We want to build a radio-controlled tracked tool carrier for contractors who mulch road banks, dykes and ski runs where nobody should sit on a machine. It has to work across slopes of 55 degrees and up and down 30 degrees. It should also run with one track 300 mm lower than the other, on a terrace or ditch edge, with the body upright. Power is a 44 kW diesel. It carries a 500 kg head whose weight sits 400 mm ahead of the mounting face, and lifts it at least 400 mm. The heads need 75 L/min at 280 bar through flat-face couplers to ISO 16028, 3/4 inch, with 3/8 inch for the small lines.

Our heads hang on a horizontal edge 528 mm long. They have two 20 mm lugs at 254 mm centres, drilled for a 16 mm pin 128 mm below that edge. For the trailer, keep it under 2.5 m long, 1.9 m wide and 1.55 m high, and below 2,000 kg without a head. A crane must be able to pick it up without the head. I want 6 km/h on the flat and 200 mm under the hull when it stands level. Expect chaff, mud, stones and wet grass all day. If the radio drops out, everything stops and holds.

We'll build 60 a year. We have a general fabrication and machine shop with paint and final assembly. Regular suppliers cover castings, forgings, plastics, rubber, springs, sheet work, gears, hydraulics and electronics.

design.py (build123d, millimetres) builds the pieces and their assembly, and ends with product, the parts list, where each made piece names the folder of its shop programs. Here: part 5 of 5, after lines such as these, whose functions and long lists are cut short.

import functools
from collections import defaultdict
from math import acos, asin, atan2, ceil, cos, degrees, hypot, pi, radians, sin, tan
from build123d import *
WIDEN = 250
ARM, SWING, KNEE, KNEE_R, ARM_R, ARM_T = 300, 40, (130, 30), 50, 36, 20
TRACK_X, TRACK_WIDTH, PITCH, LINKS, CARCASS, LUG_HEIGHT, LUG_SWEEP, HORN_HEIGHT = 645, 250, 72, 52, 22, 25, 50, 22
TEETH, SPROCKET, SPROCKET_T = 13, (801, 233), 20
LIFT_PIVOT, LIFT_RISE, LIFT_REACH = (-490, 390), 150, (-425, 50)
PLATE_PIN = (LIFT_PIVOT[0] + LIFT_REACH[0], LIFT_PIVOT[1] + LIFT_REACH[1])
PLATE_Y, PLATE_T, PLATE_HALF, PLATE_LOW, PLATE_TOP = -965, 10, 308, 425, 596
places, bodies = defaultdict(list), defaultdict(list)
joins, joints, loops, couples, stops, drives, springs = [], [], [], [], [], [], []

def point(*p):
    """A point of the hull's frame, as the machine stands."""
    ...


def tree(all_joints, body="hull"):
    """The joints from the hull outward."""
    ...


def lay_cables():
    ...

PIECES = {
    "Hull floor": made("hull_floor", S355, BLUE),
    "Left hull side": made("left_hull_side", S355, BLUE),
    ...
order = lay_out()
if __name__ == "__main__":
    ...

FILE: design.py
    tool_point = point(0, PLATE_Y, PLATE_PIN[1] + LIFT_RISE / 2)
    product = {
        "name": "Radio-controlled tracked tool carrier",
        "yearly": 60,
        "pieces": PIECES,
        "bodies": dict(bodies),
        "joins": joins,
        "joints": tree(joints),
        "loops": loops,
        "couples": couples,
        "stops": stops,
        "springs": springs,
        "drives": drives,
        "tools": [{"on": "Tool plate-1", "at": tool_point, "payload_kg": 500}],
        "rolls": {"along": [0, -1, 0], "wheels": []},
        # Starter rail, 12 V 250 A: battery 85 Ah - isolator with main fuse - starter and alternator 55 A; the return is the engine block.
        # Board rail, 12 V 16 A: the isolator's fuse of 20 A - J1 of the relay board, which splits it over three blade fuses:
        #   F1 5 A, logic: controller (J4) and radio receiver (J3).
        #   F2 15 A, through K1 and K3 in series: the controller's output stages (J4), engine run (J6), beacon (J7).
        #   F3 5 A, through K2, which the controller switches: the two lamp bars (J5), by way of the hood's hinge and the splitter.
        # Stop circuit, two channels: an arming output of the controller (J4) - a contact of the receiver (J3) - a contact of the stop button
        #   (J2) - the coil of K1, or of K3. The button or loss of radio drops both: the pumps centre, the brakes close, the cylinders lock and
        #   the engine stops. The controller reads both coils and both break contacts (J4), and arms again only on the transmitter's start key,
        #   K1 first, and only if each relay has shown itself open; so a welded contact or a bridged channel keeps the machine stopped.
        # Controller: one four-core lead to each piston pump (two coils of 1.2 A), one three-core lead to each valve section (1.5 A, four at
        #   a time at most; one section releases the brakes); inputs from the oil sensor and the fuel sender; CAN to receiver and engine, which
        #   has its own speed, pressure and heat sensors and reverses its fan. Drives and cylinders have no encoders: the operator steers by eye.
        # Oil: a closed circuit of 320 bar to each travel motor and to the tool couplers, all three filled by one charge pump of 33 L/min,
        #   which leaves with the motors' leakage through the three linked cases; 15 L/min at 200 bar from the gear pump through the pressure
        #   filter to the valve block, and from there to cylinders, brakes and tensioners. Both flows return through cooler and return filter.
        #   With both coils of the lift's section on, the lift floats: its rod sides open to the tank, and the accumulator bears part of the tool.
        # Slopes: 55 degrees across, with the tracks widened and offset, only on a braked winch, which this model lacks; 30 degrees up and down,
        #   where the inclinometer warns and slows the drive, but not uphill without a head until the last rollers move back and the pull is limited.
        "cables": lay_cables(),
        "order": order,
        "show": [
            {"move": {"roll": TEETH * PITCH, "left track": 360, "right track": 360, "fan": 1440}, "seconds": 1.5, "steady": True},
            {"move": {"right offset": 2 * SWING, "lift": 30}, "seconds": 1.5},
            {"move": {"right widening": WIDEN, "lift": -25}, "seconds": 1.5},
            {"move": {"right widening": 0, "right offset": 0, "lift": 0}, "seconds": 1.5},
        ],
        "spec": {
            "grams": 1800000,
            "volts": 12,
            "loads": [{"on": "Tool plate-1", "newtons": 4900, "way": [0, 0, -1], "at": tool_point}],
        },
    }
